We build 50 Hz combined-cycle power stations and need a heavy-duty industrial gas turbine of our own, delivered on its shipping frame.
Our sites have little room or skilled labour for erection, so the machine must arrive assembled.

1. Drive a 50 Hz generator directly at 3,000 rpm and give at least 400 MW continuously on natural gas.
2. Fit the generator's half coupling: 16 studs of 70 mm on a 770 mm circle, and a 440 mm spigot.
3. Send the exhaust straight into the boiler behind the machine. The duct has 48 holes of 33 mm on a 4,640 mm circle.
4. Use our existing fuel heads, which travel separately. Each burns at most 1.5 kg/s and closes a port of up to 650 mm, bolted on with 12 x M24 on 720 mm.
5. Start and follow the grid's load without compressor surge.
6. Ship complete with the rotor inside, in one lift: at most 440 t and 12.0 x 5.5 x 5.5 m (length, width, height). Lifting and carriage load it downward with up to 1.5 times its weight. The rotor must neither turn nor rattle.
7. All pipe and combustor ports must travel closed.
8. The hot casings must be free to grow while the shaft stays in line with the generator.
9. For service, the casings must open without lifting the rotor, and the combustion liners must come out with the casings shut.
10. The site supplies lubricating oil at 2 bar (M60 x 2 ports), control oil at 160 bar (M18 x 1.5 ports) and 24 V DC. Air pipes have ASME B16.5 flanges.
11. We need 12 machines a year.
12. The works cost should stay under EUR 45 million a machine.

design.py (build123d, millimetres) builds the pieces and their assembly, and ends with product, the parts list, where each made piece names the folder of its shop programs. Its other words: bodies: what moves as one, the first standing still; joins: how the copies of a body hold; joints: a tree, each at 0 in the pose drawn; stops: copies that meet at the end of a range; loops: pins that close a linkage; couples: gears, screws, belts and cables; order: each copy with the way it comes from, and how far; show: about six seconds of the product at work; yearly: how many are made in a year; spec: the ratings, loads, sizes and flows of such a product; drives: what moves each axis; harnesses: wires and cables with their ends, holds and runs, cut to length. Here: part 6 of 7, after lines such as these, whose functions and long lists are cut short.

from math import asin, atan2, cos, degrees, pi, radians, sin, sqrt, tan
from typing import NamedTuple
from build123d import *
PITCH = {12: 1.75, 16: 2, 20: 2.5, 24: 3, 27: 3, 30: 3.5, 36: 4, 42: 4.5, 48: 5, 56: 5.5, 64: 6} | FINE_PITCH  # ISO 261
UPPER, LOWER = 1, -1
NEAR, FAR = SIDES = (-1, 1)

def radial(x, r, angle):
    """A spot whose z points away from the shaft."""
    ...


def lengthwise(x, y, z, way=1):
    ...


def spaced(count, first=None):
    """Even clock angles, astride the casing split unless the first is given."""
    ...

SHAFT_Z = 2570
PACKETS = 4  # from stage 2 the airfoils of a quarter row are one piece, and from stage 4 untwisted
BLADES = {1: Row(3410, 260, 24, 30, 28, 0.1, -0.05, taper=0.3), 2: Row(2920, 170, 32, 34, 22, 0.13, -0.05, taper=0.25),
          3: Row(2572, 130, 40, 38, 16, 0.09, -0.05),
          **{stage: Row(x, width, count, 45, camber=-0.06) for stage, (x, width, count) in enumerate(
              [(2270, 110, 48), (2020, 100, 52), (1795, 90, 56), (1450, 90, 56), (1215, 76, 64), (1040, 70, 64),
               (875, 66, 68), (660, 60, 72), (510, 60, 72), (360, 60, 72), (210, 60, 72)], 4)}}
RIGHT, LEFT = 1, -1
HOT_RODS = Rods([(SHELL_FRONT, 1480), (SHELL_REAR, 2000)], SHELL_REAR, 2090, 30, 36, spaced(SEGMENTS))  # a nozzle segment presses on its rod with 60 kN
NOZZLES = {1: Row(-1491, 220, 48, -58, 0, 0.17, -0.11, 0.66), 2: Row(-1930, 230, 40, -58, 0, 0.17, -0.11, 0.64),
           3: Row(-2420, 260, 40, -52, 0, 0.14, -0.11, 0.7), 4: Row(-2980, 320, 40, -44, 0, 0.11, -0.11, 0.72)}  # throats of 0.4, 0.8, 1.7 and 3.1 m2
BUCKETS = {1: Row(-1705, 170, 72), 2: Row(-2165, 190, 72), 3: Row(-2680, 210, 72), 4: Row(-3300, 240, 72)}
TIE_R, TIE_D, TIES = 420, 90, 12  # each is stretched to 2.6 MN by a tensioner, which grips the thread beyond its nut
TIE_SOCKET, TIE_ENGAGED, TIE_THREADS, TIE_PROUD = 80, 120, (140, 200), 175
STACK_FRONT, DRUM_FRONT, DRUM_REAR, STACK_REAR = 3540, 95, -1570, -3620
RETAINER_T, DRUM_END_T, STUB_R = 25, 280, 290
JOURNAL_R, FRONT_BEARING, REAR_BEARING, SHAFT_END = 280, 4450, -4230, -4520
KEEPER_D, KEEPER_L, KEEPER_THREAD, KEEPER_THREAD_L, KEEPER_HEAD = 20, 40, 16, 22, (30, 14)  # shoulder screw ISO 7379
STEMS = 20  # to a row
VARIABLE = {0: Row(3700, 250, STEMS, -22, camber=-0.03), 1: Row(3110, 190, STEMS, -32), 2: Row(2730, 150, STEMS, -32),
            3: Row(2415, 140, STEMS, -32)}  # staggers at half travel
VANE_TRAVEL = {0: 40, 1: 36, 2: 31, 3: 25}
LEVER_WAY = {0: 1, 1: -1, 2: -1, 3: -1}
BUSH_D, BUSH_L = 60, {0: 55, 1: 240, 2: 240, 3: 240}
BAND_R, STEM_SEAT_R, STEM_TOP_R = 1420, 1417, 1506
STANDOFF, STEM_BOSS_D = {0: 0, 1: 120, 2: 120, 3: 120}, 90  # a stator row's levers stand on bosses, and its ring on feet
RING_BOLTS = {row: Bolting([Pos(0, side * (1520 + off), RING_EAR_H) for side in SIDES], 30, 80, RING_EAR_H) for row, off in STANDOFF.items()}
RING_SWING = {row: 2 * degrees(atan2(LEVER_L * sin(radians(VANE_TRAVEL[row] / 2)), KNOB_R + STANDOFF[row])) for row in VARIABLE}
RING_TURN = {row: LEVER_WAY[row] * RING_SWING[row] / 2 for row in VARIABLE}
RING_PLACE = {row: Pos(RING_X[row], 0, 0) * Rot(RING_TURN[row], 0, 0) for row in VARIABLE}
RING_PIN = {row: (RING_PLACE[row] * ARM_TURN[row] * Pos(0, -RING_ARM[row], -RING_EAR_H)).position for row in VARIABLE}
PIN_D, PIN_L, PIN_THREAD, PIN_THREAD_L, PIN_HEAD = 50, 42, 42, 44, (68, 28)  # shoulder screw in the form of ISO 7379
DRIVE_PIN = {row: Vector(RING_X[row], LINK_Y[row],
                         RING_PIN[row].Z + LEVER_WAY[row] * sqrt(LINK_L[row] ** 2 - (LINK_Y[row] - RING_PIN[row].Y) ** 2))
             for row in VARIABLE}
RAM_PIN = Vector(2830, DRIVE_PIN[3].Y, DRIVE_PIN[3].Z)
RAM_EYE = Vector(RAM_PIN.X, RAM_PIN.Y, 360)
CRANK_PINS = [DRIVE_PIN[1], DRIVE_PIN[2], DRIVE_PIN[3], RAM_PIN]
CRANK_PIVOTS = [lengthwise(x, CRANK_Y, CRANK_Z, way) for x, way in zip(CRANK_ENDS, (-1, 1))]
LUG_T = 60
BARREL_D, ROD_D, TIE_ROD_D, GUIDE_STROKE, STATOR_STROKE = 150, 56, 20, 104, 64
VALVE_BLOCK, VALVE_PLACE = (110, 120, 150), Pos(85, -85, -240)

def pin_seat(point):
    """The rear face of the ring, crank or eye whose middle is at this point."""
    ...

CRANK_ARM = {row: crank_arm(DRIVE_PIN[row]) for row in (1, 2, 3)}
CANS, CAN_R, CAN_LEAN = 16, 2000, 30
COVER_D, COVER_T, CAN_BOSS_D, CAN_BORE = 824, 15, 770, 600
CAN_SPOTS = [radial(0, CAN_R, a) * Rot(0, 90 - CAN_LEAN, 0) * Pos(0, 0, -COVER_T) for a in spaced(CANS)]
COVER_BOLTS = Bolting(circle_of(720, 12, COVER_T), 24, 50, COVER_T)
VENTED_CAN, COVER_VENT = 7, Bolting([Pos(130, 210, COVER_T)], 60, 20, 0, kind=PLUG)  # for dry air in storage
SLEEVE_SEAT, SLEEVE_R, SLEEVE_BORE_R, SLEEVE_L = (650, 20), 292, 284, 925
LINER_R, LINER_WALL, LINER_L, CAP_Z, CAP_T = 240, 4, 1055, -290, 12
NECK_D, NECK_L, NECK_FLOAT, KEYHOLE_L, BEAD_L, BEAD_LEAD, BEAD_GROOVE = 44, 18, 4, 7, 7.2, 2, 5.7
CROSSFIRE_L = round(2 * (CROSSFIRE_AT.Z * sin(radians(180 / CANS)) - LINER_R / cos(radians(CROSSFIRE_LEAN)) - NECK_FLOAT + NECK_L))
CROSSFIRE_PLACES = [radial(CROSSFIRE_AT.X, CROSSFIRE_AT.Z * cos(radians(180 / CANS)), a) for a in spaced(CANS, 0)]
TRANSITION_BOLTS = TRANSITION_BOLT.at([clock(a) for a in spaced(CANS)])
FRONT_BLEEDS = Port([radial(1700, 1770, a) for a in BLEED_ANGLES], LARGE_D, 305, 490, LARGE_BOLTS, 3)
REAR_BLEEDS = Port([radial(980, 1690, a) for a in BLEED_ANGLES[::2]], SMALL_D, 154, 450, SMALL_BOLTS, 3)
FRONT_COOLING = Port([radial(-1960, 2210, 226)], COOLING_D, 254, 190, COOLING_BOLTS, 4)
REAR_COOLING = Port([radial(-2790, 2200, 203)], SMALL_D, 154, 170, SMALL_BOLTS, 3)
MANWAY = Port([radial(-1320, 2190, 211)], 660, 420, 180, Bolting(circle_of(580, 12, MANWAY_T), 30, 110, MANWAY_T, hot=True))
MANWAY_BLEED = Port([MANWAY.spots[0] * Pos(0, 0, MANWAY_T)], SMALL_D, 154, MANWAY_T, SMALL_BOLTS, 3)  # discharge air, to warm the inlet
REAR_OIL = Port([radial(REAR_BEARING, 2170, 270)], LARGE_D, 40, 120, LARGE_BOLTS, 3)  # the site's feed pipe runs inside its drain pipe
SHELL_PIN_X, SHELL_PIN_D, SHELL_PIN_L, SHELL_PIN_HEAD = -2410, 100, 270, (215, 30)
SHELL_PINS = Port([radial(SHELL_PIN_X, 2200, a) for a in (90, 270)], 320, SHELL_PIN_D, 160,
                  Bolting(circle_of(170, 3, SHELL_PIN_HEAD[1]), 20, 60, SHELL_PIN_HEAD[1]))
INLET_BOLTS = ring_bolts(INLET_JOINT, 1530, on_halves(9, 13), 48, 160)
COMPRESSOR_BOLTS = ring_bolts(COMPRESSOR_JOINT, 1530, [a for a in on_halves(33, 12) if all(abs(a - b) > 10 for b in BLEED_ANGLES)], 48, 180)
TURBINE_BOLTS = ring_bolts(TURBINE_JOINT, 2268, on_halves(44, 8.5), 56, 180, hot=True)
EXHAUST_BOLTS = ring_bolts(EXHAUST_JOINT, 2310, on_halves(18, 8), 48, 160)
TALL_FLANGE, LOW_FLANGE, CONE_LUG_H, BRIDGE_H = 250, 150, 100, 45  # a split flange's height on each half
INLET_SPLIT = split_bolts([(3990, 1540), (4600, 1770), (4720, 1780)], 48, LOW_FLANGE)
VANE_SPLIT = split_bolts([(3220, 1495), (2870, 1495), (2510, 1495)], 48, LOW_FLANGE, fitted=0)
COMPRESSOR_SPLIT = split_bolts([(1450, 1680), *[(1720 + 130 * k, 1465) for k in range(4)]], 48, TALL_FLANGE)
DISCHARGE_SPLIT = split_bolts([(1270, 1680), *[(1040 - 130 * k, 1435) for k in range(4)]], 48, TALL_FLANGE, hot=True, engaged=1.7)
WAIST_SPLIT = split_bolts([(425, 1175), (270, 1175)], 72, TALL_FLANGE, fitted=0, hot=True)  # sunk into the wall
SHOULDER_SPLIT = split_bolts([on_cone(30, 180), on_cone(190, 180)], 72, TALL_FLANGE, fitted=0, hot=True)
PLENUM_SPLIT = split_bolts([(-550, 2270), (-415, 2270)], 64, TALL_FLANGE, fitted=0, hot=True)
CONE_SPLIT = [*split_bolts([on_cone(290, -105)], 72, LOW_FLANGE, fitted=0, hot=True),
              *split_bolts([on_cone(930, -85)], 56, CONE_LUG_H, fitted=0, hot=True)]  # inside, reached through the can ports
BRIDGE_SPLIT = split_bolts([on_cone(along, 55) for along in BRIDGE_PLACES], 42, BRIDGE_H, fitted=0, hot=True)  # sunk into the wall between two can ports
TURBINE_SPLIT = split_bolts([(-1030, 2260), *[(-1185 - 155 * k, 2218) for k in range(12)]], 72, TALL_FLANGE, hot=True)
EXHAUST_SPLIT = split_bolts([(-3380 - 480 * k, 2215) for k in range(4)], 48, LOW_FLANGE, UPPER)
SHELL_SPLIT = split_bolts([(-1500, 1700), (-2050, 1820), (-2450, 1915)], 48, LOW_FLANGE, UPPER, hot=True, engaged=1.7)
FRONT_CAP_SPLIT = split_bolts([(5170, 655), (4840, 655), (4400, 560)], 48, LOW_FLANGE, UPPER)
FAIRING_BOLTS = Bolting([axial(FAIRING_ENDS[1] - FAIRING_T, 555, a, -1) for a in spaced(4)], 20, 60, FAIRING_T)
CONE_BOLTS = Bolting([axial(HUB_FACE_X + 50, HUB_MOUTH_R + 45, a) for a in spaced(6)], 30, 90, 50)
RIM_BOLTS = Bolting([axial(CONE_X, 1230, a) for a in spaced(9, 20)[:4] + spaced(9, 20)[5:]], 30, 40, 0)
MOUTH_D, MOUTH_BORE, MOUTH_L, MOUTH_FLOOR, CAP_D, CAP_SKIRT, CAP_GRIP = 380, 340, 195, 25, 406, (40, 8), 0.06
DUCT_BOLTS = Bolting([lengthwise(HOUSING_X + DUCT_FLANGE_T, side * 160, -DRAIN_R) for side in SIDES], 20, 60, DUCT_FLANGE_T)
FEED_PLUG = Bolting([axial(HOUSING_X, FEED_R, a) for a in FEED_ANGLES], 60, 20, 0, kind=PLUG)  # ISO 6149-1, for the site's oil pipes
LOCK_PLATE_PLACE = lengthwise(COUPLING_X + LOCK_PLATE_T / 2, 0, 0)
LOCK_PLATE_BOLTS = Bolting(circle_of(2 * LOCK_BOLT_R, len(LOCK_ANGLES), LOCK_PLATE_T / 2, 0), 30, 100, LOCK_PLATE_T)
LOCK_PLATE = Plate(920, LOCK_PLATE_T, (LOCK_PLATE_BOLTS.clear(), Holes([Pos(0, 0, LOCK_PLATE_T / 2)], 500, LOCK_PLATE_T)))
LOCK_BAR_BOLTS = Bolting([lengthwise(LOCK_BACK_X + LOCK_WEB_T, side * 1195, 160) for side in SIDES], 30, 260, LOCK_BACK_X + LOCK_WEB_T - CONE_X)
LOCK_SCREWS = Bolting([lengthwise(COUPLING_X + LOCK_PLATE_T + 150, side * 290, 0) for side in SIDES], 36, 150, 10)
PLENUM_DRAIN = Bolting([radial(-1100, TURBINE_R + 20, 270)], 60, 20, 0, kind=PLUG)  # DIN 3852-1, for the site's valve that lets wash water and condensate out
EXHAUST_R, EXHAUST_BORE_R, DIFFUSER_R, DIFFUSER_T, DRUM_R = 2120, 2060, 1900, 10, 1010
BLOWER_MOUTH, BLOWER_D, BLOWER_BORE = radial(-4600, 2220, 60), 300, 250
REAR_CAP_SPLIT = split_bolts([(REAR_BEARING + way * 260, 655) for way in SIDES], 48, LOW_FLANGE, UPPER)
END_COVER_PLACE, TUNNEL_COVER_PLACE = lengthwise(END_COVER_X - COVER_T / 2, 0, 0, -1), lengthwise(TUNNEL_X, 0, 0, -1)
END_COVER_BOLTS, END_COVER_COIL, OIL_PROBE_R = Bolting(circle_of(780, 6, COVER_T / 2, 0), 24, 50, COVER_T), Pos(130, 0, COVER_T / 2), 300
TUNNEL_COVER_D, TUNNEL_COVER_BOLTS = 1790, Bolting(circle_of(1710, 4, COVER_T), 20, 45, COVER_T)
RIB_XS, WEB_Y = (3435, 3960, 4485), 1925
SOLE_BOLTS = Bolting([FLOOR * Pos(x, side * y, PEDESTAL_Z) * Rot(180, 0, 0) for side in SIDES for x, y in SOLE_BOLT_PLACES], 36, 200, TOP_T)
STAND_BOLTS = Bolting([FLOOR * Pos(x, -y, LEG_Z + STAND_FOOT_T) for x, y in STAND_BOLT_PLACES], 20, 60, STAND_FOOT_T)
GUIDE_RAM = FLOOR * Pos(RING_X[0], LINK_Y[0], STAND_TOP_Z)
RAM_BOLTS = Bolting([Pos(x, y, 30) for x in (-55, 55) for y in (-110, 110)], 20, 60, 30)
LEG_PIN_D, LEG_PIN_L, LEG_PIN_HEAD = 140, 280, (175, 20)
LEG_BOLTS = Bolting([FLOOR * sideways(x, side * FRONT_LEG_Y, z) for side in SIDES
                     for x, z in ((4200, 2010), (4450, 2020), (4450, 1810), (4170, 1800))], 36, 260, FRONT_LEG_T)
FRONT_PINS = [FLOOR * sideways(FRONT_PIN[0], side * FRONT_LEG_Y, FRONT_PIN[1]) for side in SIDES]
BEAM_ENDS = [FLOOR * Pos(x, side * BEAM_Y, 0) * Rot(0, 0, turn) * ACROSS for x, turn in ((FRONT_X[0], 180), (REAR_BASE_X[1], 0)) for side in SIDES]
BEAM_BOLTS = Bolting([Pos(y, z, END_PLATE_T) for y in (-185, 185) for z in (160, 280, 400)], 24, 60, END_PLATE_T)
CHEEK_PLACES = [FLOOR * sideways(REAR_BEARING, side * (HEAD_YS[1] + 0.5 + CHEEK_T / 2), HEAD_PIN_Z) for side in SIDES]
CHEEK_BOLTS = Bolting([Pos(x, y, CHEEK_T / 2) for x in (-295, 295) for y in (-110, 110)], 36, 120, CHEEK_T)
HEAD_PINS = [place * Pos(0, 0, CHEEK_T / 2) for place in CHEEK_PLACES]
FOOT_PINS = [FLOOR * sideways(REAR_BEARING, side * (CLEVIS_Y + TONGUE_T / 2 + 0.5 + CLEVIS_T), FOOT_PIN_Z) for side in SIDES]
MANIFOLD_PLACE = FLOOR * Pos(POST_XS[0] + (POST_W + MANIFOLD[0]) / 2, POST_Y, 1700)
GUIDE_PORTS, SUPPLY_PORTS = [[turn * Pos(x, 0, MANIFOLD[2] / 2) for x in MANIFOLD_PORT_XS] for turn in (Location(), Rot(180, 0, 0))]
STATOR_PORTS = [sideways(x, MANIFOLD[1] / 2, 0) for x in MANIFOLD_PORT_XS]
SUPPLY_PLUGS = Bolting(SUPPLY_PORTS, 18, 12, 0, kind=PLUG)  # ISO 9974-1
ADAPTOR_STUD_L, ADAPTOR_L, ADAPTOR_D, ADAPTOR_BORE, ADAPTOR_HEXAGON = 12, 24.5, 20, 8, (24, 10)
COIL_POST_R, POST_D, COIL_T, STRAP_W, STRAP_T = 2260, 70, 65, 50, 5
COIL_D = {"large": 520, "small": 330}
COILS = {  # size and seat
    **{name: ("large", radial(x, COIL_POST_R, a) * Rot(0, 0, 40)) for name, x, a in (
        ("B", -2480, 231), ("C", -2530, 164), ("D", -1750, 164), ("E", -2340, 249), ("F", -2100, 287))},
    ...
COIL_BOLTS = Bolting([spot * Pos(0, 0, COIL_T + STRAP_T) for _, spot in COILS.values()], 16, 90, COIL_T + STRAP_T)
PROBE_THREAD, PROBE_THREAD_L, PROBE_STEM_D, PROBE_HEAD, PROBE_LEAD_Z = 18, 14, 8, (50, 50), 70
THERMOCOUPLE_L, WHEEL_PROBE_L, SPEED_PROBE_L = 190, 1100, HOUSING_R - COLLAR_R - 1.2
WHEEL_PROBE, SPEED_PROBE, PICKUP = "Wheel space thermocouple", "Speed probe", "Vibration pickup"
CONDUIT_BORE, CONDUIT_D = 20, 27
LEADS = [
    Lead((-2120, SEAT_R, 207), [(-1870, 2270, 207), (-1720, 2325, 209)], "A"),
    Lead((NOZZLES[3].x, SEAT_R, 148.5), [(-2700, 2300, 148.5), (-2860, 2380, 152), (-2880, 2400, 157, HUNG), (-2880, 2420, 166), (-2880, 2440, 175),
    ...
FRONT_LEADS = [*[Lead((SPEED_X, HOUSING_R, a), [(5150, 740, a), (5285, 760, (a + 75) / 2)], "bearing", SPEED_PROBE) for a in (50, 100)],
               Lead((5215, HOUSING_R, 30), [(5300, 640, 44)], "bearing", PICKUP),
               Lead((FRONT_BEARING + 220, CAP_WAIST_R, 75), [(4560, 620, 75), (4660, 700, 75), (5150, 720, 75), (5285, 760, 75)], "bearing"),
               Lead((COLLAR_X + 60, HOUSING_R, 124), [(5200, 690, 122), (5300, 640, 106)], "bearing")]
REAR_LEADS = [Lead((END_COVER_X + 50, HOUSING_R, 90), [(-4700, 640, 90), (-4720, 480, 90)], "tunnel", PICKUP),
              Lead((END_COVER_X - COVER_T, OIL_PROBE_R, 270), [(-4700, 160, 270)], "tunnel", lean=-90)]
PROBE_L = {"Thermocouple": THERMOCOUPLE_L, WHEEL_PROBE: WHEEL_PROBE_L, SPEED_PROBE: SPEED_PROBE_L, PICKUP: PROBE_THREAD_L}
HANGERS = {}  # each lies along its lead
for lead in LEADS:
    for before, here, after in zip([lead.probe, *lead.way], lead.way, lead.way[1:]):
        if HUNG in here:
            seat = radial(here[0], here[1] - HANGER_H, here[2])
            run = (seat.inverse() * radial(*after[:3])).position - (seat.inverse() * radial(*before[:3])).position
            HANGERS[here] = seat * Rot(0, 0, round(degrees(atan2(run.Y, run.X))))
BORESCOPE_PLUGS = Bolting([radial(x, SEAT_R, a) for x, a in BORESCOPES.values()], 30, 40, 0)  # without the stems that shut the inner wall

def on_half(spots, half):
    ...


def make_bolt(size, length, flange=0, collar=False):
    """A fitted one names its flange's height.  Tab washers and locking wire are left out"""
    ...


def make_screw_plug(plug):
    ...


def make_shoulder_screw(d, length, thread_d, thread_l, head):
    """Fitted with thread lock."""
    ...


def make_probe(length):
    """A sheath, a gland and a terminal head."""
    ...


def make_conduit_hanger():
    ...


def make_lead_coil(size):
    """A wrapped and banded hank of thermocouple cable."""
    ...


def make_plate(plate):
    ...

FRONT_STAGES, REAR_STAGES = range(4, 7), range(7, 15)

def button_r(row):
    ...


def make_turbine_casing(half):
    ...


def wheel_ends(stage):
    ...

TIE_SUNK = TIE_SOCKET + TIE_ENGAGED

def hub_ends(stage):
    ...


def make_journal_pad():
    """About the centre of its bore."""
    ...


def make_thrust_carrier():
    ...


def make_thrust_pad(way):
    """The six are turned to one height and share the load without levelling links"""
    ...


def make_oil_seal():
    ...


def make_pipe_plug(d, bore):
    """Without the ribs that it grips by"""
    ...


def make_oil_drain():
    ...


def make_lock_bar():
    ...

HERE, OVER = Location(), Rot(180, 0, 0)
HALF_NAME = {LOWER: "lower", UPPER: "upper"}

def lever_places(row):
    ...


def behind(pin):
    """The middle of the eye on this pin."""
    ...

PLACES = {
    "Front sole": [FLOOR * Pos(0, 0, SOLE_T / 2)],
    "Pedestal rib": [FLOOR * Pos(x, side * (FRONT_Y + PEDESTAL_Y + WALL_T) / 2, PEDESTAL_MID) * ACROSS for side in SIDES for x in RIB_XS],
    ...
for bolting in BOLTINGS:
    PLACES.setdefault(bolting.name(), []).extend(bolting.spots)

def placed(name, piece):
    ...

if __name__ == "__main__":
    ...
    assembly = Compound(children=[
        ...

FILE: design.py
        *placed("Journal pad", make_journal_pad()),  # Journal pad
        *placed("Pad screw", make_shoulder_screw(KEEPER_D, KEEPER_L, KEEPER_THREAD, KEEPER_THREAD_L, KEEPER_HEAD)),  # Pad screw
        *placed("Thrust carrier", make_thrust_carrier()),  # Thrust carrier
        *placed("Thrust pad front", make_thrust_pad(1)),  # Thrust pad front
        *placed("Thrust pad rear", make_thrust_pad(-1)),  # Thrust pad rear
        *placed("Oil seal", make_oil_seal()),  # Oil seal
        *placed("Turbine casing upper", make_turbine_casing(UPPER)),  # Turbine casing upper
        *placed("Oil drain", make_oil_drain()),  # Oil drain
        *placed("Drain cap", make_pipe_plug(CAP_D, MOUTH_BORE)),  # Drain cap
        *placed("Lock plate", make_plate(LOCK_PLATE)),  # Lock plate
        *placed("Lock bar", make_lock_bar()),  # Lock bar
        *placed("Thermocouple", make_probe(THERMOCOUPLE_L)),  # Thermocouple
        *placed("Wheel space thermocouple", make_probe(WHEEL_PROBE_L)),  # Wheel space thermocouple
        *placed("Speed probe", make_probe(SPEED_PROBE_L)),  # Speed probe
        *placed("Vibration pickup", make_probe(PROBE_THREAD_L)),  # Vibration pickup
        *placed("Conduit hanger", make_conduit_hanger()),  # Conduit hanger
        *placed("Lead coil large", make_lead_coil("large")),  # Lead coil large
        *placed("Lead coil small", make_lead_coil("small")),  # Lead coil small
        *placed("Bolt M16x90", make_bolt(16, 90)),  # Bolt M16x90
        *placed("Bolt M20x45", make_bolt(20, 45)),  # Bolt M20x45
        *placed("Bolt M20x60", make_bolt(20, 60)),  # Bolt M20x60
        *placed("Bolt M24x50", make_bolt(24, 50)),  # Bolt M24x50
        *placed("Bolt M24x60", make_bolt(24, 60)),  # Bolt M24x60
        *placed("Bolt M27x55", make_bolt(27, 55)),  # Bolt M27x55
        *placed("Bolt M30x40", make_bolt(30, 40)),  # Bolt M30x40
        *placed("Bolt M30x60", make_bolt(30, 60, collar=True)),  # Bolt M30x60
        *placed("Bolt M30x80", make_bolt(30, 80)),  # Bolt M30x80
        *placed("Bolt M30x90", make_bolt(30, 90)),  # Bolt M30x90
        *placed("Bolt M30x100", make_bolt(30, 100)),  # Bolt M30x100
        *placed("Bolt M30x110", make_bolt(30, 110, collar=True)),  # Bolt M30x110
        *placed("Bolt M30x260", make_bolt(30, 260)),  # Bolt M30x260
        *placed("Bolt M36x120", make_bolt(36, 120)),  # Bolt M36x120
        *placed("Bolt M36x150", make_bolt(36, 150)),  # Bolt M36x150
        *placed("Bolt M36x200", make_bolt(36, 200)),  # Bolt M36x200
        *placed("Bolt M36x260", make_bolt(36, 260)),  # Bolt M36x260
        *placed("Bolt M42x110", make_bolt(42, 110, collar=True)),  # Bolt M42x110
        *placed("Bolt M48x160", make_bolt(48, 160)),  # Bolt M48x160
        *placed("Bolt M48x180", make_bolt(48, 180)),  # Bolt M48x180
        *placed("Bolt M48x220", make_bolt(48, 220)),  # Bolt M48x220
        *placed("Bolt M48x230", make_bolt(48, 230, collar=True)),  # Bolt M48x230
        *placed("Bolt M48x320", make_bolt(48, 320)),  # Bolt M48x320
        *placed("Bolt M48x330", make_bolt(48, 330, collar=True)),  # Bolt M48x330
        *placed("Bolt M56x180", make_bolt(56, 180, collar=True)),  # Bolt M56x180
        *placed("Bolt M64x350", make_bolt(64, 350, collar=True)),  # Bolt M64x350
        *placed("Bolt M72x260", make_bolt(72, 260, collar=True)),  # Bolt M72x260
        *placed("Bolt M72x360", make_bolt(72, 360, collar=True)),  # Bolt M72x360
        *placed("Fitted bolt M48x240", make_bolt(48, 240, LOW_FLANGE)),  # Fitted bolt M48x240
        *placed("Fitted bolt M48x250", make_bolt(48, 250, LOW_FLANGE, collar=True)),  # Fitted bolt M48x250
        *placed("Fitted bolt M48x340", make_bolt(48, 340, TALL_FLANGE)),  # Fitted bolt M48x340
        *placed("Fitted bolt M48x350", make_bolt(48, 350, TALL_FLANGE, collar=True)),  # Fitted bolt M48x350
        *placed("Fitted bolt M72x380", make_bolt(72, 380, TALL_FLANGE, collar=True)),  # Fitted bolt M72x380
        *placed("Screw plug M18x12", make_screw_plug(SUPPLY_PLUGS)),  # Screw plug M18x12
        *placed("Screw plug M60x20", make_screw_plug(FEED_PLUG)),  # Screw plug M60x20
    ])


# ================================================================ the product
def copies(*names):
    return [f"{name}-{k + 1}" for name in names for k in range(len(PLACES[name]))]


def copy_at(name, spot):
    return f"{name}-{[(place.position - spot.position).length < 0.01 for place in PLACES[name]].index(True) + 1}"


def bolts(bolting):
    return [copy_at(bolting.name(), spot) for spot in bolting.spots]


def screw_at(pin):
    return copy_at("Shoulder screw", pin_seat(pin))


def point(v):
    return [round(v.X, 3), round(v.Y, 3), round(v.Z + SHAFT_Z, 3)]


def way_out(spot):
    return [round(c, 6) + 0.0 for c in Plane(spot).z_dir]


# ---------------------------------------------------------------- order of assembly
ABOVE, AHEAD, ASTERN = [0, 0, 1], [1, 0, 0], [-1, 0, 0]


def put(names, way, travel):
    return {"put": [names] if isinstance(names, str) else names, "from": way, "travel": travel}


def one_by_one(names, way, travel):
    return [put(name, way, travel) for name in names]


def group(name, first, steps, *path):
    """Built aside, then brought in along the path."""
    return [{"group": name, "steps": [{"put": [first]}, *steps]}, {"put": ["@" + name], "path": list(path)}]


def bolt_up(*boltings, sectors=2):
    """Like bolts go in together, sector by sector round the shaft."""
    steps = []
    for bolting in boltings:
        sets = {}
        for name, spot in zip(bolts(bolting), bolting.spots):
            sector = degrees(atan2(spot.position.Y, spot.position.Z)) % 360 * sectors // 360 % sectors
            sets.setdefault((sector, *way_out(spot)), []).append(name)
        steps += [put(names, way, bolting.length + 5) for (_, *way), names in sets.items()]
    return steps


def bolt_half(bolting, half, sectors=1):
    return bolt_up(bolting._replace(spots=on_half(bolting.spots, half)), sectors=sectors)


def side_of(spot):
    return FAR if spot.position.Y > 0 else NEAR


def bolt_round_corner(bolting, way_in):
    """way_in: the further moves of the bolt at a spot, once it is clear of its hole."""
    return [{"put": [name], "path": [[(bolting.length + 5) * c for c in way_out(spot)], *way_in(spot)]} for name, spot in zip(bolts(bolting), bolting.spots)]


def bolt_from_side(*boltings, ahead=300):
    """Each is brought in under the flange, past the can ports, then raised."""
    return [{"put": [name], "path": [[0, 0, -bolting.length - 50], [ahead, 400 * side_of(spot), 0]]}
            for bolting in boltings for name, spot in zip(bolts(bolting), bolting.spots)]


def bolt_through_port(bolting):
    """Each is brought in through the nearest can port, then raised."""
    steps, down = [], Vector(0, 0, -bolting.length - 50)
    for name, spot in zip(bolts(bolting), bolting.spots):
        port = min(CAN_SPOTS, key=lambda can: (can.position - spot.position).length)
        inside = (port * Pos(0, 0, -CAN_BORE)).position
        steps.append({"put": [name], "path": [list(down), list(inside - spot.position - down), list((port.position - inside) * 1.5)]})
    return steps


def plug_in(name, spots, travel):
    return [put(copy_at(name, spot), way_out(spot), travel) for spot in spots]


def pin_up(*seats):
    """Each is brought in from the side, and screwed through its eye."""
    return [{"put": [copy_at("Shoulder screw", seat)], "path": [[-PIN_L - PIN_THREAD_L - 2, 0, 0], [0, -200, 0]]} for seat in seats]


def strap_on(*coils):
    return [step for size, seat in map(COILS.get, coils) for step in (
        *plug_in(f"Lead coil {size}", [seat], 50), *bolt_up(COIL_BOLTS._replace(spots=[seat * Pos(0, 0, COIL_BOLTS.grip)])))]


def probes_in(leads):
    return [step for lead in leads for step in plug_in(lead.name, [lead.spot()], PROBE_L[lead.name] + 10)]


def blank_off(name, port, half):
    spots = on_half(port.spots, half)
    return [*plug_in(name, spots, 30), *bolt_up(port.bolts.at(spots))]


def rolled_in(name, angle, way, travel):
    return put(name, way, travel) | {"turn": {"at": [0, 0, SHAFT_Z], "axis": AHEAD, "angle": angle}}


def slide_round(name, half):
    """Segments are fed into their groove from both split faces, the deepest first."""
    mine = copies(name)[:len(PLACES[name]) // 2] if half == LOWER else copies(name)[len(PLACES[name]) // 2:]
    arc = 180 / len(mine)
    turns = [-(k + 1) * arc if 2 * k < len(mine) else (len(mine) - k) * arc for k in range(len(mine))]
    return [rolled_in(n, turn, [0, 0, -half], 100) for n, turn in sorted(zip(mine, turns), key=lambda t: -abs(t[1]))]


def vanes_in(stages, half):
    """Each is rolled in from its split face, until its lug lies in the pocket."""
    return [rolled_in(f"{name} {stage}-{1 if half == LOWER else 2}", -hand * 360 / PACKETS, [0, 0, -half], 100)
            for stage in stages for name, hand in (("Vane segment", RIGHT), ("Left vane segment", LEFT))]


def rods_in(half):
    return [put(copy_at("Turbine lock rod", head), way_out(head), HOT_RODS.length + 20) for head in on_half(HOT_RODS.heads(), half)]

def stems_in(rows, half, stem=120):
    """The vanes go in from inside, and their half of the ring round the outside. Then each gets its lever, which keeps it in."""
    steps = []
    for row in rows:
        mine = [(name, copy_at("Vane lever" if row else "Guide lever", lever), Plane(lever).z_dir) for name, lever in zip(copies(f"Variable vane {row}"), lever_places(row))
                if lever.position.Z * half > 0]
        steps += [put(vane, list(-out), STEM_TOP_R + STANDOFF[row] - button_r(row) + 45) for vane, _, out in mine]
        steps.append(put((UPPER_RING if half == UPPER else LOWER_RING)[row], [half * c for c in way_out(RING_PLACE[row])], 1600))
        for vane, lever, out in mine:
            if row:
                steps.append({"put": [lever], "path": [list(out * (BUSH_L[row] + stem)), [20, 0, 0], list(out * 100)]})
            else:  # under the ring's stay there is less room, so the vane is held back
                steps.append({"put": [lever], "path": [list(out * (BUSH_L[row] + 10)), [-70, 0, 0], list(out * 100)], "aside": {vane: list(-out * stem)}})
    return steps


def casing_half(casing, half, steps, ahead=0):
    """A lower half is let down ahead of its place and drawn onto the spigot."""
    name = f"{casing} {HALF_NAME[half]}"
    return group(name.lower(), name + "-1", steps, *([[ahead, 0, 0]] if ahead and half == LOWER else []), [0, 0, 2700])


FAIRING, BARREL, DIFFUSER, SHEATH, BARREL_RING, SHELL_RING = [
    dict(zip((LOWER, UPPER), copies(name))) for name in ("Hub fairing", "Inner barrel", "Diffuser half", "Hub shield", "Barrel seal", "Shell seal")]
LOWER_RING = {0: "Guide ring lower-1", **{row: f"Stator ring lower-{row}" for row in (1, 2, 3)}}
UPPER_RING = {0: "Guide ring upper-1", **{row: f"Vane ring upper-{row}" for row in (1, 2, 3)}}


def inlet_half(half):
    return casing_half("Inlet casing", half, [*stems_in([0], half), put(FAIRING[half], ASTERN, 500), *bolt_half(FAIRING_BOLTS, half)], 15)


def compressor_half(half):
    return casing_half("Compressor casing", half, [*vanes_in(FRONT_STAGES, half), *stems_in([1, 2, 3], half), *blank_off("Large blank", FRONT_BLEEDS, half)], 15)


def discharge_half(half):
    return casing_half("Discharge casing", half, [*vanes_in(REAR_STAGES, half), put(BARREL[half], ASTERN, 900), put(BARREL_RING[half], ASTERN, 300),
                                                  *blank_off("Small blank", REAR_BLEEDS, half)], 30)


def turbine_half(half):
    manway = [*plug_in("Manway cover", on_half(PLACES["Manway cover"], half), 30), *bolt_half(MANWAY.bolts.at(MANWAY.spots), half)]
    return casing_half("Turbine casing", half, [*blank_off("Cooling blank", FRONT_COOLING, half), *blank_off("Small blank", REAR_COOLING, half),
                                                *manway, *blank_off("Small blank", MANWAY_BLEED, half)], 15)


def shell_half(half):
    ducts = [n for n, place in zip(copies("Transition piece"), PLACES["Transition piece"]) if way_out(place)[2] * half > 0]
    return casing_half("Inner shell", half, [*[s for n in NOZZLES for kind in ("Nozzle segment", "Shroud segment") for s in slide_round(f"{kind} {n}", half)],
                                             *rods_in(half), put(SHELL_RING[half], ASTERN, 50), put(ducts, AHEAD, 50), *bolt_half(TRANSITION_BOLTS, half)])


def spokes(name, half):
    """The copies in this half, each with its way toward the shaft."""
    return [(n, [-c for c in way_out(place)]) for n, place in zip(copies(name), PLACES[name]) if way_out(place)[2] * half > 0]


def exhaust_half(half):
    """The diffuser and the hub's shield go over the middle strut; the others pass through their windows."""
    near, middle, far = zip(*[[put(n, way, EXHAUST_BORE_R - DRUM_R) for n, way in spokes(name, half)] for name in ("Exhaust strut", "Strut shield")])
    return casing_half("Exhaust casing", half, [*middle, *one_by_one([DIFFUSER[half], SHEATH[half]], [0, 0, -half], 2000), *near, *far,
                                                put(f"Exhaust hub {HALF_NAME[half]}-1", [0, 0, -half], 1200), *blank_off("Large blank", REAR_OIL, half),
                                                *plug_in("Blower port cap", on_half([BLOWER_MOUTH], half), 50)])


def bearing_halves(half):
    steps = []
    for k, end, way in zip((0, 1) if half == LOWER else (2, 3), ("front", "rear"), (ASTERN, AHEAD)):
        fitting = [put(f"Journal pad-{2 * k + j + 1}", [-c for c in way_out(PLACES["Journal pad"][2 * k + j])], 70) for j in (0, 1)]
        pads = [copy_at(f"Thrust pad {end}", place) for place in on_half(PLACES[f"Thrust pad {end}"], half)]
        steps += group(f"journal {k + 1}", f"Bearing shell-{k + 1}", [*fitting, *plug_in("Pad screw", PLACES["Pad screw"][2 * k:2 * k + 2], 105)], [0, 0, 2000])
        steps += group(f"thrust {k + 1}", f"Thrust carrier-{k + 1}", [put(pads, way, 50)], [0, 0, 2000])
    return [*steps, put(copies("Oil seal")[:3] if half == LOWER else copies("Oil seal")[3:], ABOVE, 2000)]


FRONT_TIPS, REAR_TIPS = STACK_FRONT + RETAINER_T + TIE_PROUD + 20, STACK_REAR - TIE_PROUD - 20


def bladed(wheel, blading, travel):
    """A wheel is bladed, then stacked over the tie bolts."""
    return group(wheel.lower(), wheel + "-1", one_by_one(copies(blading), AHEAD, 300), [travel, 0, 0])


def crossfire_tube(k):
    """Brought in through a flow sleeve, and pushed across into the next."""
    across, out = Plane(CROSSFIRE_PLACES[k]).y_dir, Plane(CAN_SPOTS[k]).z_dir
    return {"put": [f"Crossfire tube-{k + 1}"], "path": [list(across * -CROSSFIRE_L), list(out * CAN_BORE)]}


def liner_in(k):
    """It goes in with its premixer while both tubes are pushed on into the next cans; liners that stand there are drawn back to let them."""
    aside = {}
    for tube, other, way in ((k, (k - 1) % CANS, 1), ((k + 1) % CANS, (k + 1) % CANS, -1)):
        aside[f"Crossfire tube-{tube + 1}"] = list(Plane(CROSSFIRE_PLACES[tube]).y_dir * way * (NECK_L + 2))
        aside |= {f"{name}-{other + 1}": [KEYHOLE_L * c for c in way_out(CAN_SPOTS[other])] for name in ("Liner", "Premixer") if k % 2}
    built, brought = group(f"can {k + 1}", f"Liner-{k + 1}", [put(f"Premixer-{k + 1}", way_out(CAN_SPOTS[k]), 30)], [(LINER_L + 10) * c for c in way_out(CAN_SPOTS[k])])
    return [built, brought | {"aside": aside}]


def shut_can(k):
    cover, screws = ("Port cover vented", [COVER_BOLTS, COVER_VENT]) if k == VENTED_CAN else ("Port cover", [COVER_BOLTS])
    return [*plug_in(cover, [CAN_SPOTS[k]], 30), *bolt_up(*[bolting.at([CAN_SPOTS[k]]) for bolting in screws])]


ARMS, UPRIGHTS = copies(*[f"Crank arm {row}" for row in CRANK_ARM]), copies("Stand mast", "Stand post")
LINK = {0: "Guide link-1", **{row: f"Stator link-{row}" for row in (1, 2, 3)}}


FRAME_STEPS = [
    {"put": ["Front sole-1"]},
    *[put(copies(name), ABOVE, 1100) for name in ("Pedestal rib", "Pedestal web", "Pedestal back", "Front gib", "Front tie", "Front stay")],
    put(copies("Beam bracket")[:2], ASTERN, 100), put(copies("Pedestal top"), ABOVE, 500),
    *group("rear base", "Rear sole-1", [*[put(copies(name), ABOVE, 500) for name in ("Rear side wall", "Rear end wall", "Rear tie", "Rear gib", "Rear stay")],
                                        put(copies("Beam bracket")[2:], AHEAD, 100), put(copies("Rear top"), ABOVE, 100), put(copies("Clevis lug"), ABOVE, 100)], [-100, 0, 0]),
    put(copies("Rear leg"), ABOVE, 1500), *plug_in("Leg pin", FOOT_PINS, LEG_PIN_L + 20)]
BEAM_STEPS = [  # they tie the bases together for the journey, and would bar the lower cans' way
    *[s for k, side in enumerate(SIDES, 1) for s in group(
        f"beam {k}", f"Long beam-{k}", [put(f"Beam end plate-{k}", AHEAD, 50), put(f"Beam end plate-{k + 2}", ASTERN, 50)], [0, 900 * side, 0])],
    *[s for end in BEAM_ENDS for y in SIDES for s in bolt_up(BEAM_BOLTS._replace(spots=[end * b for b in BEAM_BOLTS.spots if b.position.X * y > 0]))]]
ROTOR_STEPS = group("rotor", "Mid section-1", [
    put(copies("Compressor tie bolt"), AHEAD, TIE_SUNK + 20),
    *[s for stage in range(len(BLADES), 1, -1) for s in bladed(f"Compressor wheel {stage}", f"Blade packet {stage}", FRONT_TIPS - wheel_ends(stage)[1])],
    *bladed("Front shaft", "First blade", FRONT_TIPS - wheel_ends(1)[1]), *one_by_one(copies("Blade retainer"), AHEAD, FRONT_TIPS - STACK_FRONT),
    put(copies("Tie nut")[:TIES // 2], AHEAD, TIE_PROUD + 20), put(copies("Tie nut")[TIES // 2:TIES], AHEAD, TIE_PROUD + 20),
    put(copies("Turbine tie bolt"), ASTERN, TIE_SUNK + 70),
    *[s for stage in BUCKETS for s in (*bladed(f"Turbine wheel {stage}", f"Bucket segment {stage}", REAR_TIPS - hub_ends(stage)[0]),
                                       put(f"Turbine spacer {stage}-1" if stage + 1 in BUCKETS else "Rear shaft-1", ASTERN, hub_ends(stage)[1] - REAR_TIPS))],
    put(copies("Tie nut")[TIES:], ASTERN, 1000)], [0, 0, 2000])
ORDER = [
    *FRAME_STEPS,
    *exhaust_half(LOWER), *plug_in("Leg cheek", CHEEK_PLACES, 250), *bolt_up(CHEEK_BOLTS.at(CHEEK_PLACES)), *plug_in("Leg pin", HEAD_PINS, LEG_PIN_L + 20),
    *turbine_half(LOWER), *bolt_half(EXHAUST_BOLTS, LOWER, 4), *shell_half(LOWER),
    *discharge_half(LOWER), *bolt_half(TURBINE_BOLTS, LOWER), *compressor_half(LOWER), *bolt_half(COMPRESSOR_BOLTS, LOWER, 8),
    *inlet_half(LOWER), *[{"put": s["put"], "path": [[s["travel"], 0, 0], [0, 0, -60]]} for s in bolt_half(INLET_BOLTS, LOWER, 2)],  # in under the levers
    *[s for k, leg, side in ((1, "near", NEAR), (2, "far", FAR)) for s in group(f"{leg} leg", f"Leg sole-{k}", [put(f"Front leg {leg}-1", ABOVE, 50)], [0, 1100 * side, 0])],
    *plug_in("Leg pin", FRONT_PINS, LEG_PIN_L + 20), *bolt_up(LEG_BOLTS),
    *bolt_round_corner(SOLE_BOLTS, lambda spot: [[-400, 0, 0] if spot.position.X < RIB_XS[0] else [0, 400 * side_of(spot), 0]]),
    *bearing_halves(LOWER), put(copies("Stop key"), ABOVE, 30), *ROTOR_STEPS, *bearing_halves(UPPER),
    put(copies("Front bearing cap", "Rear bearing cap"), ABOVE, 2000), *bolt_up(*FRONT_CAP_SPLIT, *REAR_CAP_SPLIT),
    put("Bearing end cover-1", ASTERN, 400), *bolt_up(END_COVER_BOLTS.at([END_COVER_PLACE])), *probes_in(FRONT_LEADS + REAR_LEADS), *strap_on("bearing", "tunnel"),
    *discharge_half(UPPER), *bolt_from_side(*WAIST_SPLIT), *bolt_from_side(*SHOULDER_SPLIT, ahead=600), *bolt_from_side(*DISCHARGE_SPLIT),
    *bolt_up(*PLENUM_SPLIT), *[s for bolting in CONE_SPLIT + BRIDGE_SPLIT for s in bolt_through_port(bolting)], *shell_half(UPPER), *bolt_up(*SHELL_SPLIT),
    *turbine_half(UPPER), *bolt_up(*TURBINE_SPLIT), *bolt_half(TURBINE_BOLTS, UPPER),
    *exhaust_half(UPPER), *bolt_up(*EXHAUST_SPLIT), *bolt_half(EXHAUST_BOLTS, UPPER),
    *compressor_half(UPPER), *bolt_up(*COMPRESSOR_SPLIT, *VANE_SPLIT), *bolt_half(COMPRESSOR_BOLTS, UPPER, 8),
    *inlet_half(UPPER), *bolt_up(*INLET_SPLIT), *bolt_half(INLET_BOLTS, UPPER), *bolt_up(*[RING_BOLTS[row].at([RING_PLACE[row]]) for row in VARIABLE]),
    *plug_in("Shell pin", SHELL_PINS.spots, SHELL_PIN_L + 5), *bolt_up(SHELL_PINS.bolts.at(SHELL_PINS.spots)),
    put("Tunnel cover-1", ASTERN, 100), *bolt_up(TUNNEL_COVER_BOLTS.at([TUNNEL_COVER_PLACE])),
    *plug_in("Flow sleeve", CAN_SPOTS, SLEEVE_L + 10), *map(crossfire_tube, range(CANS)),
    *[s for first in (0, 1) for k in range(first, CANS, 2) for s in liner_in(k)], *[s for k in range(CANS) for s in shut_can(k)],
    *group("crank", "Crank beam-1", [put(ARMS, [0, -1, 0], 50)], [0, -1000, 0]),
    *plug_in("Shoulder screw", CRANK_PIVOTS, LUG_T + PIN_THREAD_L + 5),
    put(copies("Stator link"), [0, -1, 0], 900), *pin_up(*[pin_seat(pins[row]) for row in CRANK_ARM for pins in (RING_PIN, DRIVE_PIN)]),
    put(["Stator cylinder-1", "Stator rod-1"], [0, -1, 0], 900), *pin_up(pin_seat(RAM_EYE), pin_seat(RAM_PIN)),
    *group("stand", "Stand foot-1", [put(UPRIGHTS, ABOVE, 50), *one_by_one(copies("Stand brace", "Stand gusset", "Oil manifold"), [0, -1, 0], 200),
                                     put("Stand head-1", ABOVE, 250), put(copies("Stand knee"), [0, -1, 0], 200),
                                     *bolt_up(SUPPLY_PLUGS.at([MANIFOLD_PLACE])), *plug_in("Hose adaptor", PLACES["Hose adaptor"], 20), *strap_on("stand")], [0, -700, 0]),
    *bolt_up(STAND_BOLTS), put(["Guide cylinder-1", "Guide rod-1"], ABOVE, 2600), *bolt_up(RAM_BOLTS.at([GUIDE_RAM])),
    put("Guide link-1", [0, -1, 0], 700), *pin_up(pin_seat(RING_PIN[0]), pin_seat(DRIVE_PIN[0])),
    *probes_in(LEADS), *plug_in("Conduit hanger", PLACES["Conduit hanger"], 30),
    *strap_on(*[lead.coil for lead in LEADS]), *bolt_up(BORESCOPE_PLUGS, PLENUM_DRAIN), *BEAM_STEPS,
    put("Inlet cone-1", AHEAD, 900), *bolt_up(CONE_BOLTS, RIM_BOLTS, FEED_PLUG),
    put("Oil drain-1", AHEAD, 520), *bolt_round_corner(DUCT_BOLTS, lambda spot: [[0, 100 * side_of(spot), 0], [500, 0, 0]]), put("Drain cap-1", AHEAD, 100),
    put("Lock plate-1", AHEAD, 50), *bolt_up(LOCK_PLATE_BOLTS.at([LOCK_PLATE_PLACE])), put("Lock bar-1", AHEAD, 200), *bolt_up(LOCK_BAR_BOLTS, LOCK_SCREWS)]


# ---------------------------------------------------------------- joins: the frame has fillet welds, the cans TIG seams
def shared_out(names, hosts, how):
    """Joins the copies, in turn and in equal shares, to the hosts."""
    return [[name, hosts[k * len(hosts) // len(names)], how] for k, name in enumerate(names)]


LEVERS = copies("Guide lever", "Vane lever")
STACK = copies("Front shaft", *[f"Compressor wheel {stage}" for stage in BLADES if stage > 1], "Mid section",
               *[f"Turbine {kind} {stage}" for stage in BUCKETS for kind in ("wheel", "spacer")][:-1], "Rear shaft")
JOINS = [
    *shared_out(copies("Pedestal rib", "Pedestal web", "Pedestal back", "Front tie", "Front gib", "Front stay"), copies("Front sole"), "weld"),
    *[j for name in ("Pedestal rib", "Pedestal web", "Pedestal back") for j in shared_out(copies(name), copies("Pedestal top"), "weld")],
    *shared_out(copies("Rear side wall", "Rear end wall", "Rear tie", "Rear gib", "Rear stay"), copies("Rear sole"), "weld"),
    *[j for name in ("Rear side wall", "Rear end wall", "Clevis lug") for j in shared_out(copies(name), copies("Rear top"), "weld")],
    *shared_out(copies("Beam bracket"), copies("Front sole", "Rear sole"), "weld"), *shared_out(copies("Beam bracket"), copies("Front stay", "Rear stay"), "weld"),
    *shared_out(copies("Beam end plate"), 2 * copies("Long beam"), "weld"), *shared_out(copies("Front leg near", "Front leg far"), copies("Leg sole"), "weld"),
    *shared_out([*UPRIGHTS, "Stand gusset-1"], copies("Stand foot"), "weld"), *shared_out(UPRIGHTS, copies("Stand head"), "weld"),
    *shared_out(copies("Stand gusset", "Oil manifold"), copies("Stand mast"), "weld"), *shared_out(copies("Stand gusset", "Stand post"), copies("Stand brace"), "weld"),
    *shared_out(copies("Stand knee"), UPRIGHTS, "weld"), *shared_out(copies("Stand knee"), copies("Stand head"), "weld"),
    *shared_out(copies("Clevis lug"), copies("Leg pin")[:2], "press"), *shared_out(copies("Leg pin")[2:], copies("Leg cheek", "Front leg near", "Front leg far"), "press"),
    *[[name, f"Exhaust {host} {word}-1", "weld"] for half, word in HALF_NAME.items() for name, _ in spokes("Exhaust strut", half) for host in ("casing", "hub")],
    *[[name, wall[half], "weld"] for half in HALF_NAME for name, _ in spokes("Strut shield", half) for wall in (DIFFUSER, SHEATH)],
    *[[BARREL[half], f"Discharge casing {word}-1", "weld"] for half, word in HALF_NAME.items()],
    *shared_out(ARMS, copies("Crank beam"), "weld"), *shared_out(copies("Premixer"), copies("Liner"), "weld"),
    *[[front, rear, "press"] for front, rear in zip(STACK, STACK[1:])],
    *shared_out(LEVERS, copies(*[f"Variable vane {row}" for row in VARIABLE]), "stake"),
    ["Drain cap-1", "Oil drain-1", "press"], ["Blower port cap-1", "Exhaust casing upper-1", "press"]]


# ---------------------------------------------------------------- what moves
def hinge(body, on, at, axis=AHEAD):
    return {"name": body, "type": "hinge", "on": on, "moves": body, "at": point(at), "axis": axis}


def knob_in_slot(row, k):
    """A lever's knob stands in its ring's slot like a tooth in a crown wheel."""
    half = UPPER_RING[row] if (spaced(STEMS)[k] - RING_TURN[row]) % 360 < 180 else LOWER_RING[row]
    return {"follows": f"vane {row} {k + 1}", "drive": f"ring {row}", "ratio": round(-LEVER_WAY[row] * VANE_TRAVEL[row] / RING_SWING[row], 3),
            "between": [LEVERS[row * STEMS + k], half]}


ROTOR_WORDS = ("Front shaft", "Rear shaft", "Blade", "First blade", "Compressor wheel", "Compressor tie", "Mid section", "Turbine wheel",
               "Turbine spacer", "Turbine tie", "Bucket", "Tie nut", "Lock plate")
ALL_STEMS = [(row, k) for row in VARIABLE for k in range(STEMS)]
LOCKS = {f"lock screw {k + 1}": spot for k, spot in enumerate(LOCK_SCREWS.spots)}
BODIES = {
    "frame": ["Front sole-1"],
    "rotor": [*copies(*[name for name in PLACES if name.startswith(ROTOR_WORDS)]), *bolts(LOCK_PLATE_BOLTS.at([LOCK_PLATE_PLACE]))],
    **{lock: [screw] for lock, screw in zip(LOCKS, bolts(LOCK_SCREWS))},
    "guide rod": ["Guide rod-1", screw_at(DRIVE_PIN[0])],
    "stator cylinder": ["Stator cylinder-1"],
    "stator rod": ["Stator rod-1"],
    "crank": ["Crank beam-1", *ARMS, *map(screw_at, CRANK_PINS), *[copy_at("Shoulder screw", pivot) for pivot in CRANK_PIVOTS]],
    **{f"link {row}": [LINK[row]] for row in VARIABLE},
    **{f"ring {row}": [LOWER_RING[row], UPPER_RING[row], screw_at(RING_PIN[row]), *bolts(RING_BOLTS[row].at([RING_PLACE[row]]))] for row in VARIABLE},
    **{f"vane {row} {k + 1}": [f"Variable vane {row}-{k + 1}", LEVERS[row * STEMS + k]] for row, k in ALL_STEMS}}
JOINTS = [
    *[{"name": lock, "type": "screw", "on": "frame", "moves": lock, "at": point(spot.position - Vector(65, 0, 0)), "axis": AHEAD,
       "pitch": PITCH[LOCK_SCREWS.size], "range": [0, 360 * LOCK_SCREWS.length / PITCH[LOCK_SCREWS.size]], "comes_out": True} for lock, spot in LOCKS.items()],
    hinge("rotor", "frame", Vector(FRONT_BEARING, 0, 0), ASTERN) | {"after": {lock: 720 for lock in LOCKS}},
    {"name": "guide vanes", "type": "slide", "on": "frame", "moves": "guide rod", "at": point(GUIDE_RAM.position), "axis": ABOVE, "range": [0, GUIDE_STROKE]},
    hinge("stator cylinder", "frame", behind(RAM_EYE)),
    {"name": "stator vanes", "type": "slide", "on": "stator cylinder", "moves": "stator rod", "at": point(behind(RAM_EYE) - Vector(0, 0, 650)),
     "axis": [0, 0, -1], "range": [0, STATOR_STROKE]},
    hinge("crank", "frame", CRANK_PIVOTS[0].position),
    *[hinge(f"link {row}", "crank" if row else "guide rod", behind(DRIVE_PIN[row])) for row in VARIABLE],
    *[hinge(f"ring {row}", "frame", RING_PLACE[row].position) for row in VARIABLE],
    *[hinge(f"vane {row} {k + 1}", "frame", lever_places(row)[k].position, way_out(lever_places(row)[k])) for row, k in ALL_STEMS]]
LOOPS = [{"between": ["stator rod", "crank"], "at": point(behind(RAM_PIN)), "axis": AHEAD},
         *[{"between": [f"link {row}", f"ring {row}"], "at": point(behind(RING_PIN[row])), "axis": AHEAD} for row in VARIABLE]]

# ---------------------------------------------------------------- leads and hoses
def end_at(copy, by, spot):
    return {"on": copy, "by": by, "at": point(spot.position), "out": way_out(spot)}


def rim_end(name, seat, d, height, toward):
    """A lead leaves a round head or a coil on the side that looks toward its next place."""
    aim = (seat.inverse() * Pos(toward)).position
    return end_at(copy_at(name, seat), "lead", seat * Rot(0, 0, degrees(atan2(aim.Y, aim.X))) * lengthwise(d / 2, 0, height))


def coil_end(coil, toward):
    size, seat = COILS[coil]
    return rim_end(f"Lead coil {size}", seat, COIL_D[size], COIL_T / 2, toward)


def adaptor_end(port):
    return end_at(copy_at("Hose adaptor", MANIFOLD_PLACE * port), "fitting", MANIFOLD_PLACE * port * Pos(0, 0, ADAPTOR_L))


def line(name, start, way, end, kind, **words):
    """One cable or hose, led along the places and holds of its way."""
    holds, run, led, length, last = {}, ["a"], [], 0, Vector(start["at"])
    for stop in [*way, end]:
        place = stop["at"] if isinstance(stop, dict) else point(stop)
        length, last = length + (Vector(place) - last).length, Vector(place)
        if isinstance(stop, dict):
            key = "b" if stop is end else f"hold {len(holds) + 1}"
            holds |= {} if stop is end else {key: stop}
            run, led, length = [*run, round(SLACK * length), *led, key], [], 0
        else:
            led.append(place)
    return {"name": name, "ends": {"a": start, "b": end}, "holds": holds, "runs": [{"via": run, **words}], "cables": [kind | {"from": "a", "to": "b"}]}


def cores(*nets):
    return [[net, str(pin), str(pin), colour, amps] for pin, (net, colour, amps) in enumerate(nets, 1)]


def probe_line(k, lead, **words):
    places = [radial(*place[:3]).position for place in lead.way]
    way = [{"by": copy_at("Conduit hanger", HANGERS[stop]), "at": point(place), "along": way_out(HANGERS[stop] * Rot(0, 90, 0))} if stop in HANGERS else place
           for stop, place in zip(lead.way, places)]
    kind = ({"kind": "2x0.75 screened PTFE cable, grey", "d": 8, "cores": cores((f"S{k}+", "brown", 0.02), (f"S{k}-", "blue", 0.02))} if lead.name in (SPEED_PROBE, PICKUP) else
            {"kind": "2x0.75 PTFE thermocouple cable, green", "d": 8, "cores": cores((f"TC{k}+", "green", 0.001), (f"TC{k}-", "white", 0.001))})
    start = rim_end(lead.name, lead.spot(), PROBE_HEAD[0], PROBE_LEAD_Z, places[0])
    return line(start["on"].replace("-", " "), start, way, coil_end(lead.coil, places[-1]), kind, **words)


def from_floor(*places):
    return [Vector(x, y, z - SHAFT_Z) for x, y, z in places]


SLACK = 1.01
STATOR_VALVE = Pos(behind(RAM_EYE)) * VALVE_PLACE
HOSE = {"kind": "steel braided PTFE hose 14x6, grey", "d": 14}
SERVO_CABLE = {"kind": "4x1.5 screened PTFE cable, grey", "d": 12}
SERVO_NETS = (("+24V", "brown", 0.8), ("0V", "blue", 0.8), ("DEMAND", "white", 0.02), ("POSITION", "black", 0.02))
# The site's controller gives 24 V DC, fused at 2 A, to each servo valve with its position transducer, through the coil on the stand.
# It reads the speed probes, and the vibration pickups and thermocouples of the bearings, through a coil at each bearing; every other thermocouple has its own.
# Control oil at 160 bar comes in under the manifold, and a pair of hoses leads it to each cylinder and back.
HARNESSES = [
    *[probe_line(k, lead, cover=f"white conduit {CONDUIT_BORE}") for k, lead in enumerate(LEADS, 1)],
    *[probe_line(k, lead) | {"after": copy_at("Lead coil small", COILS[lead.coil][1])} for k, lead in enumerate(FRONT_LEADS + REAR_LEADS, len(LEADS) + 1)],
    line("Guide servo", end_at("Guide cylinder-1", "lead", GUIDE_RAM * lengthwise(20, 0, 600)),
         from_floor((4040, -1930, 3150), (4090, -1930, 2700), (4030, -1915, 2200), (4000, -1915, 1500), (3880, -1925, 1270)),
         coil_end("stand", *from_floor((3880, -1925, 1270))), SERVO_CABLE | {"cores": cores(*SERVO_NETS)}),
    line("Stator servo", end_at("Stator cylinder-1", "lead", STATOR_VALVE * Pos(10, -30, -VALVE_BLOCK[2] / 2) * OVER),
         from_floor((2870, -1870, 2300), (2900, -1900, 1950), (3100, -1930, 1550), (3420, -1900, 1480), (3530, -1940, 1400)),
         coil_end("stand", *from_floor((3530, -1940, 1400))), SERVO_CABLE | {"cores": cores(*SERVO_NETS)}),
    *[line(f"Guide {use}", adaptor_end(port), from_floor((x, -2060, 2150), (x, -2100, 2600), (3415, -2040 + y, 3000)),
           end_at("Guide cylinder-1", "fitting", GUIDE_RAM * lengthwise(-220, y, 480, -1)), HOSE)
      for use, port, x, y in zip(("pressure", "return"), GUIDE_PORTS, (3505, 3560), (40, -40))],
    *[line(f"Stator {use}", adaptor_end(port), from_floor((3400, y, 1760), (3200 + z, y - 70, 2050), (3110 + z, -1880, 2600 + z)),
           end_at("Stator cylinder-1", "fitting", STATOR_VALVE * lengthwise(VALVE_BLOCK[0] / 2, -25, z)), HOSE)
      for use, port, y, z in zip(("pressure", "return"), STATOR_PORTS, (-1745, -1685), (-40, 40))]]

# ---------------------------------------------------------------- materials
S355, ROTOR_STEEL, BLADE_STEEL = "structural steel S355", "alloy steel 34CrNiMo6", "stainless steel 17-4PH"
WHEEL_STEEL = "tool steel H13"
HOT_STAGES = range(10, 15)  # the compressor's air passes 350 C in the first of them
HOT_BLADE_STEEL = "stainless steel 420"  # X20Cr13, bought quenched and tempered: it stays tough there, where 17-4PH turns brittle
HOT_ALLOY = "nickel alloy 625"
BOLT_ALLOY = "nickel alloy 718"
CASING_STEEL = "alloy steel 42CrMo4"
GREY, PALE, CREAM, BLUE, YELLOW = "#586066 paint", "#c9cdcb paint", "#ddd8cc paint", "#0a2c8c paint", "#d8c810 paint"

MATERIALS = [  # the first words of the pieces' names, material, finish; a later line overrules an earlier
    (("Front sole",), S355, "#4b5069 paint"),
    (("Rear sole",), S355, "#7d7a76 paint"),
    (("Pedestal", "Front tie", "Front gib", "Front stay", "Front leg", "Leg sole", "Leg cheek", "Beam", "Long beam", "Rear side", "Rear end", "Rear top",
      "Rear tie", "Rear gib", "Rear stay", "Rear leg", "Clevis", "Stand", "Oil manifold"), S355, PALE),
    (("Leg pin", "Shell pin", "Thrust"), "alloy steel 42CrMo4", "steel"),
    (("Inlet casing",), "ductile iron", "#101f5a paint"),
    (("Compressor casing", "Front bearing cap"), "ductile iron", GREY),
    (("Inlet cone", "Hub fairing"), "ductile iron", BLUE),
    (("Discharge casing", "Turbine casing"), CASING_STEEL, GREY),
    (("Inner shell", "Inner barrel"), CASING_STEEL, "steel"),
    (("Exhaust casing",), "cast steel", GREY),
    (("Exhaust hub", "Exhaust strut", "Rear bearing cap", "Journal pad"), "cast steel", "steel"),
    (("Crank", "Vane ring", "Guide ring", "Stator ring"), S355, "#7d7a76 paint"),
    (("Port cover",), S355, CREAM),
    (("Large blank", "Cooling blank", "Small blank", "Manway", "Bearing end"), S355, "#8b9694 paint"),
    (("Lock",), S355, YELLOW),
    (("Oil drain",), "ductile iron", YELLOW),
    (("Front shaft", "Rear shaft", "Compressor wheel"), ROTOR_STEEL, "steel"),
    (("First blade", "Blade packet", "Vane segment", "Left vane segment", "Variable vane"), BLADE_STEEL, "stainless steel"),
    (tuple(f"{name} {stage}" for name in ("Blade packet", "Vane segment", "Left vane segment") for stage in HOT_STAGES), HOT_BLADE_STEEL, "stainless steel"),
    ((*[f"Compressor wheel {stage}" for stage in HOT_STAGES], "Mid section", "Compressor tie", "Turbine tie", "Turbine wheel", "Turbine spacer"), WHEEL_STEEL, "steel"),
    (("Bucket", "Nozzle", "Shroud segment 1", "Shroud segment 2", "Liner", "Premixer", "Transition", "Barrel seal", "Shell seal"), HOT_ALLOY, "stainless steel"),
    (("Shroud segment 3", "Shroud segment 4", "Turbine lock rod", "Diffuser", "Strut shield", "Hub shield", "Tunnel cover", "Flow sleeve", "Crossfire"),
     "stainless steel 310", "stainless steel"),
    (("Guide link", "Stator link"), S355, "zinc steel"),
    (("Bearing shell", "Blade retainer"), S355, "steel"),
    (("Guide lever", "Vane lever"), "bronze CuAl10", PALE),
    (("Oil seal",), "bronze CuSn12", "bronze")]
GUIDE_UNIT = f"servo hydraulic cylinder 100 x {ROD_D} x {GUIDE_STROKE}, front flange, 160 bar, with valve and position transducer 24 V"
STATOR_UNIT = f"servo hydraulic cylinder 100 x {ROD_D} x {STATOR_STROKE}, rear eye, 160 bar, with valve and position transducer 24 V"


def thread(male, d, start, end):
    return {"male": male, "d": d, "pitch": PITCH[d], "from": list(start), "to": list(end)}
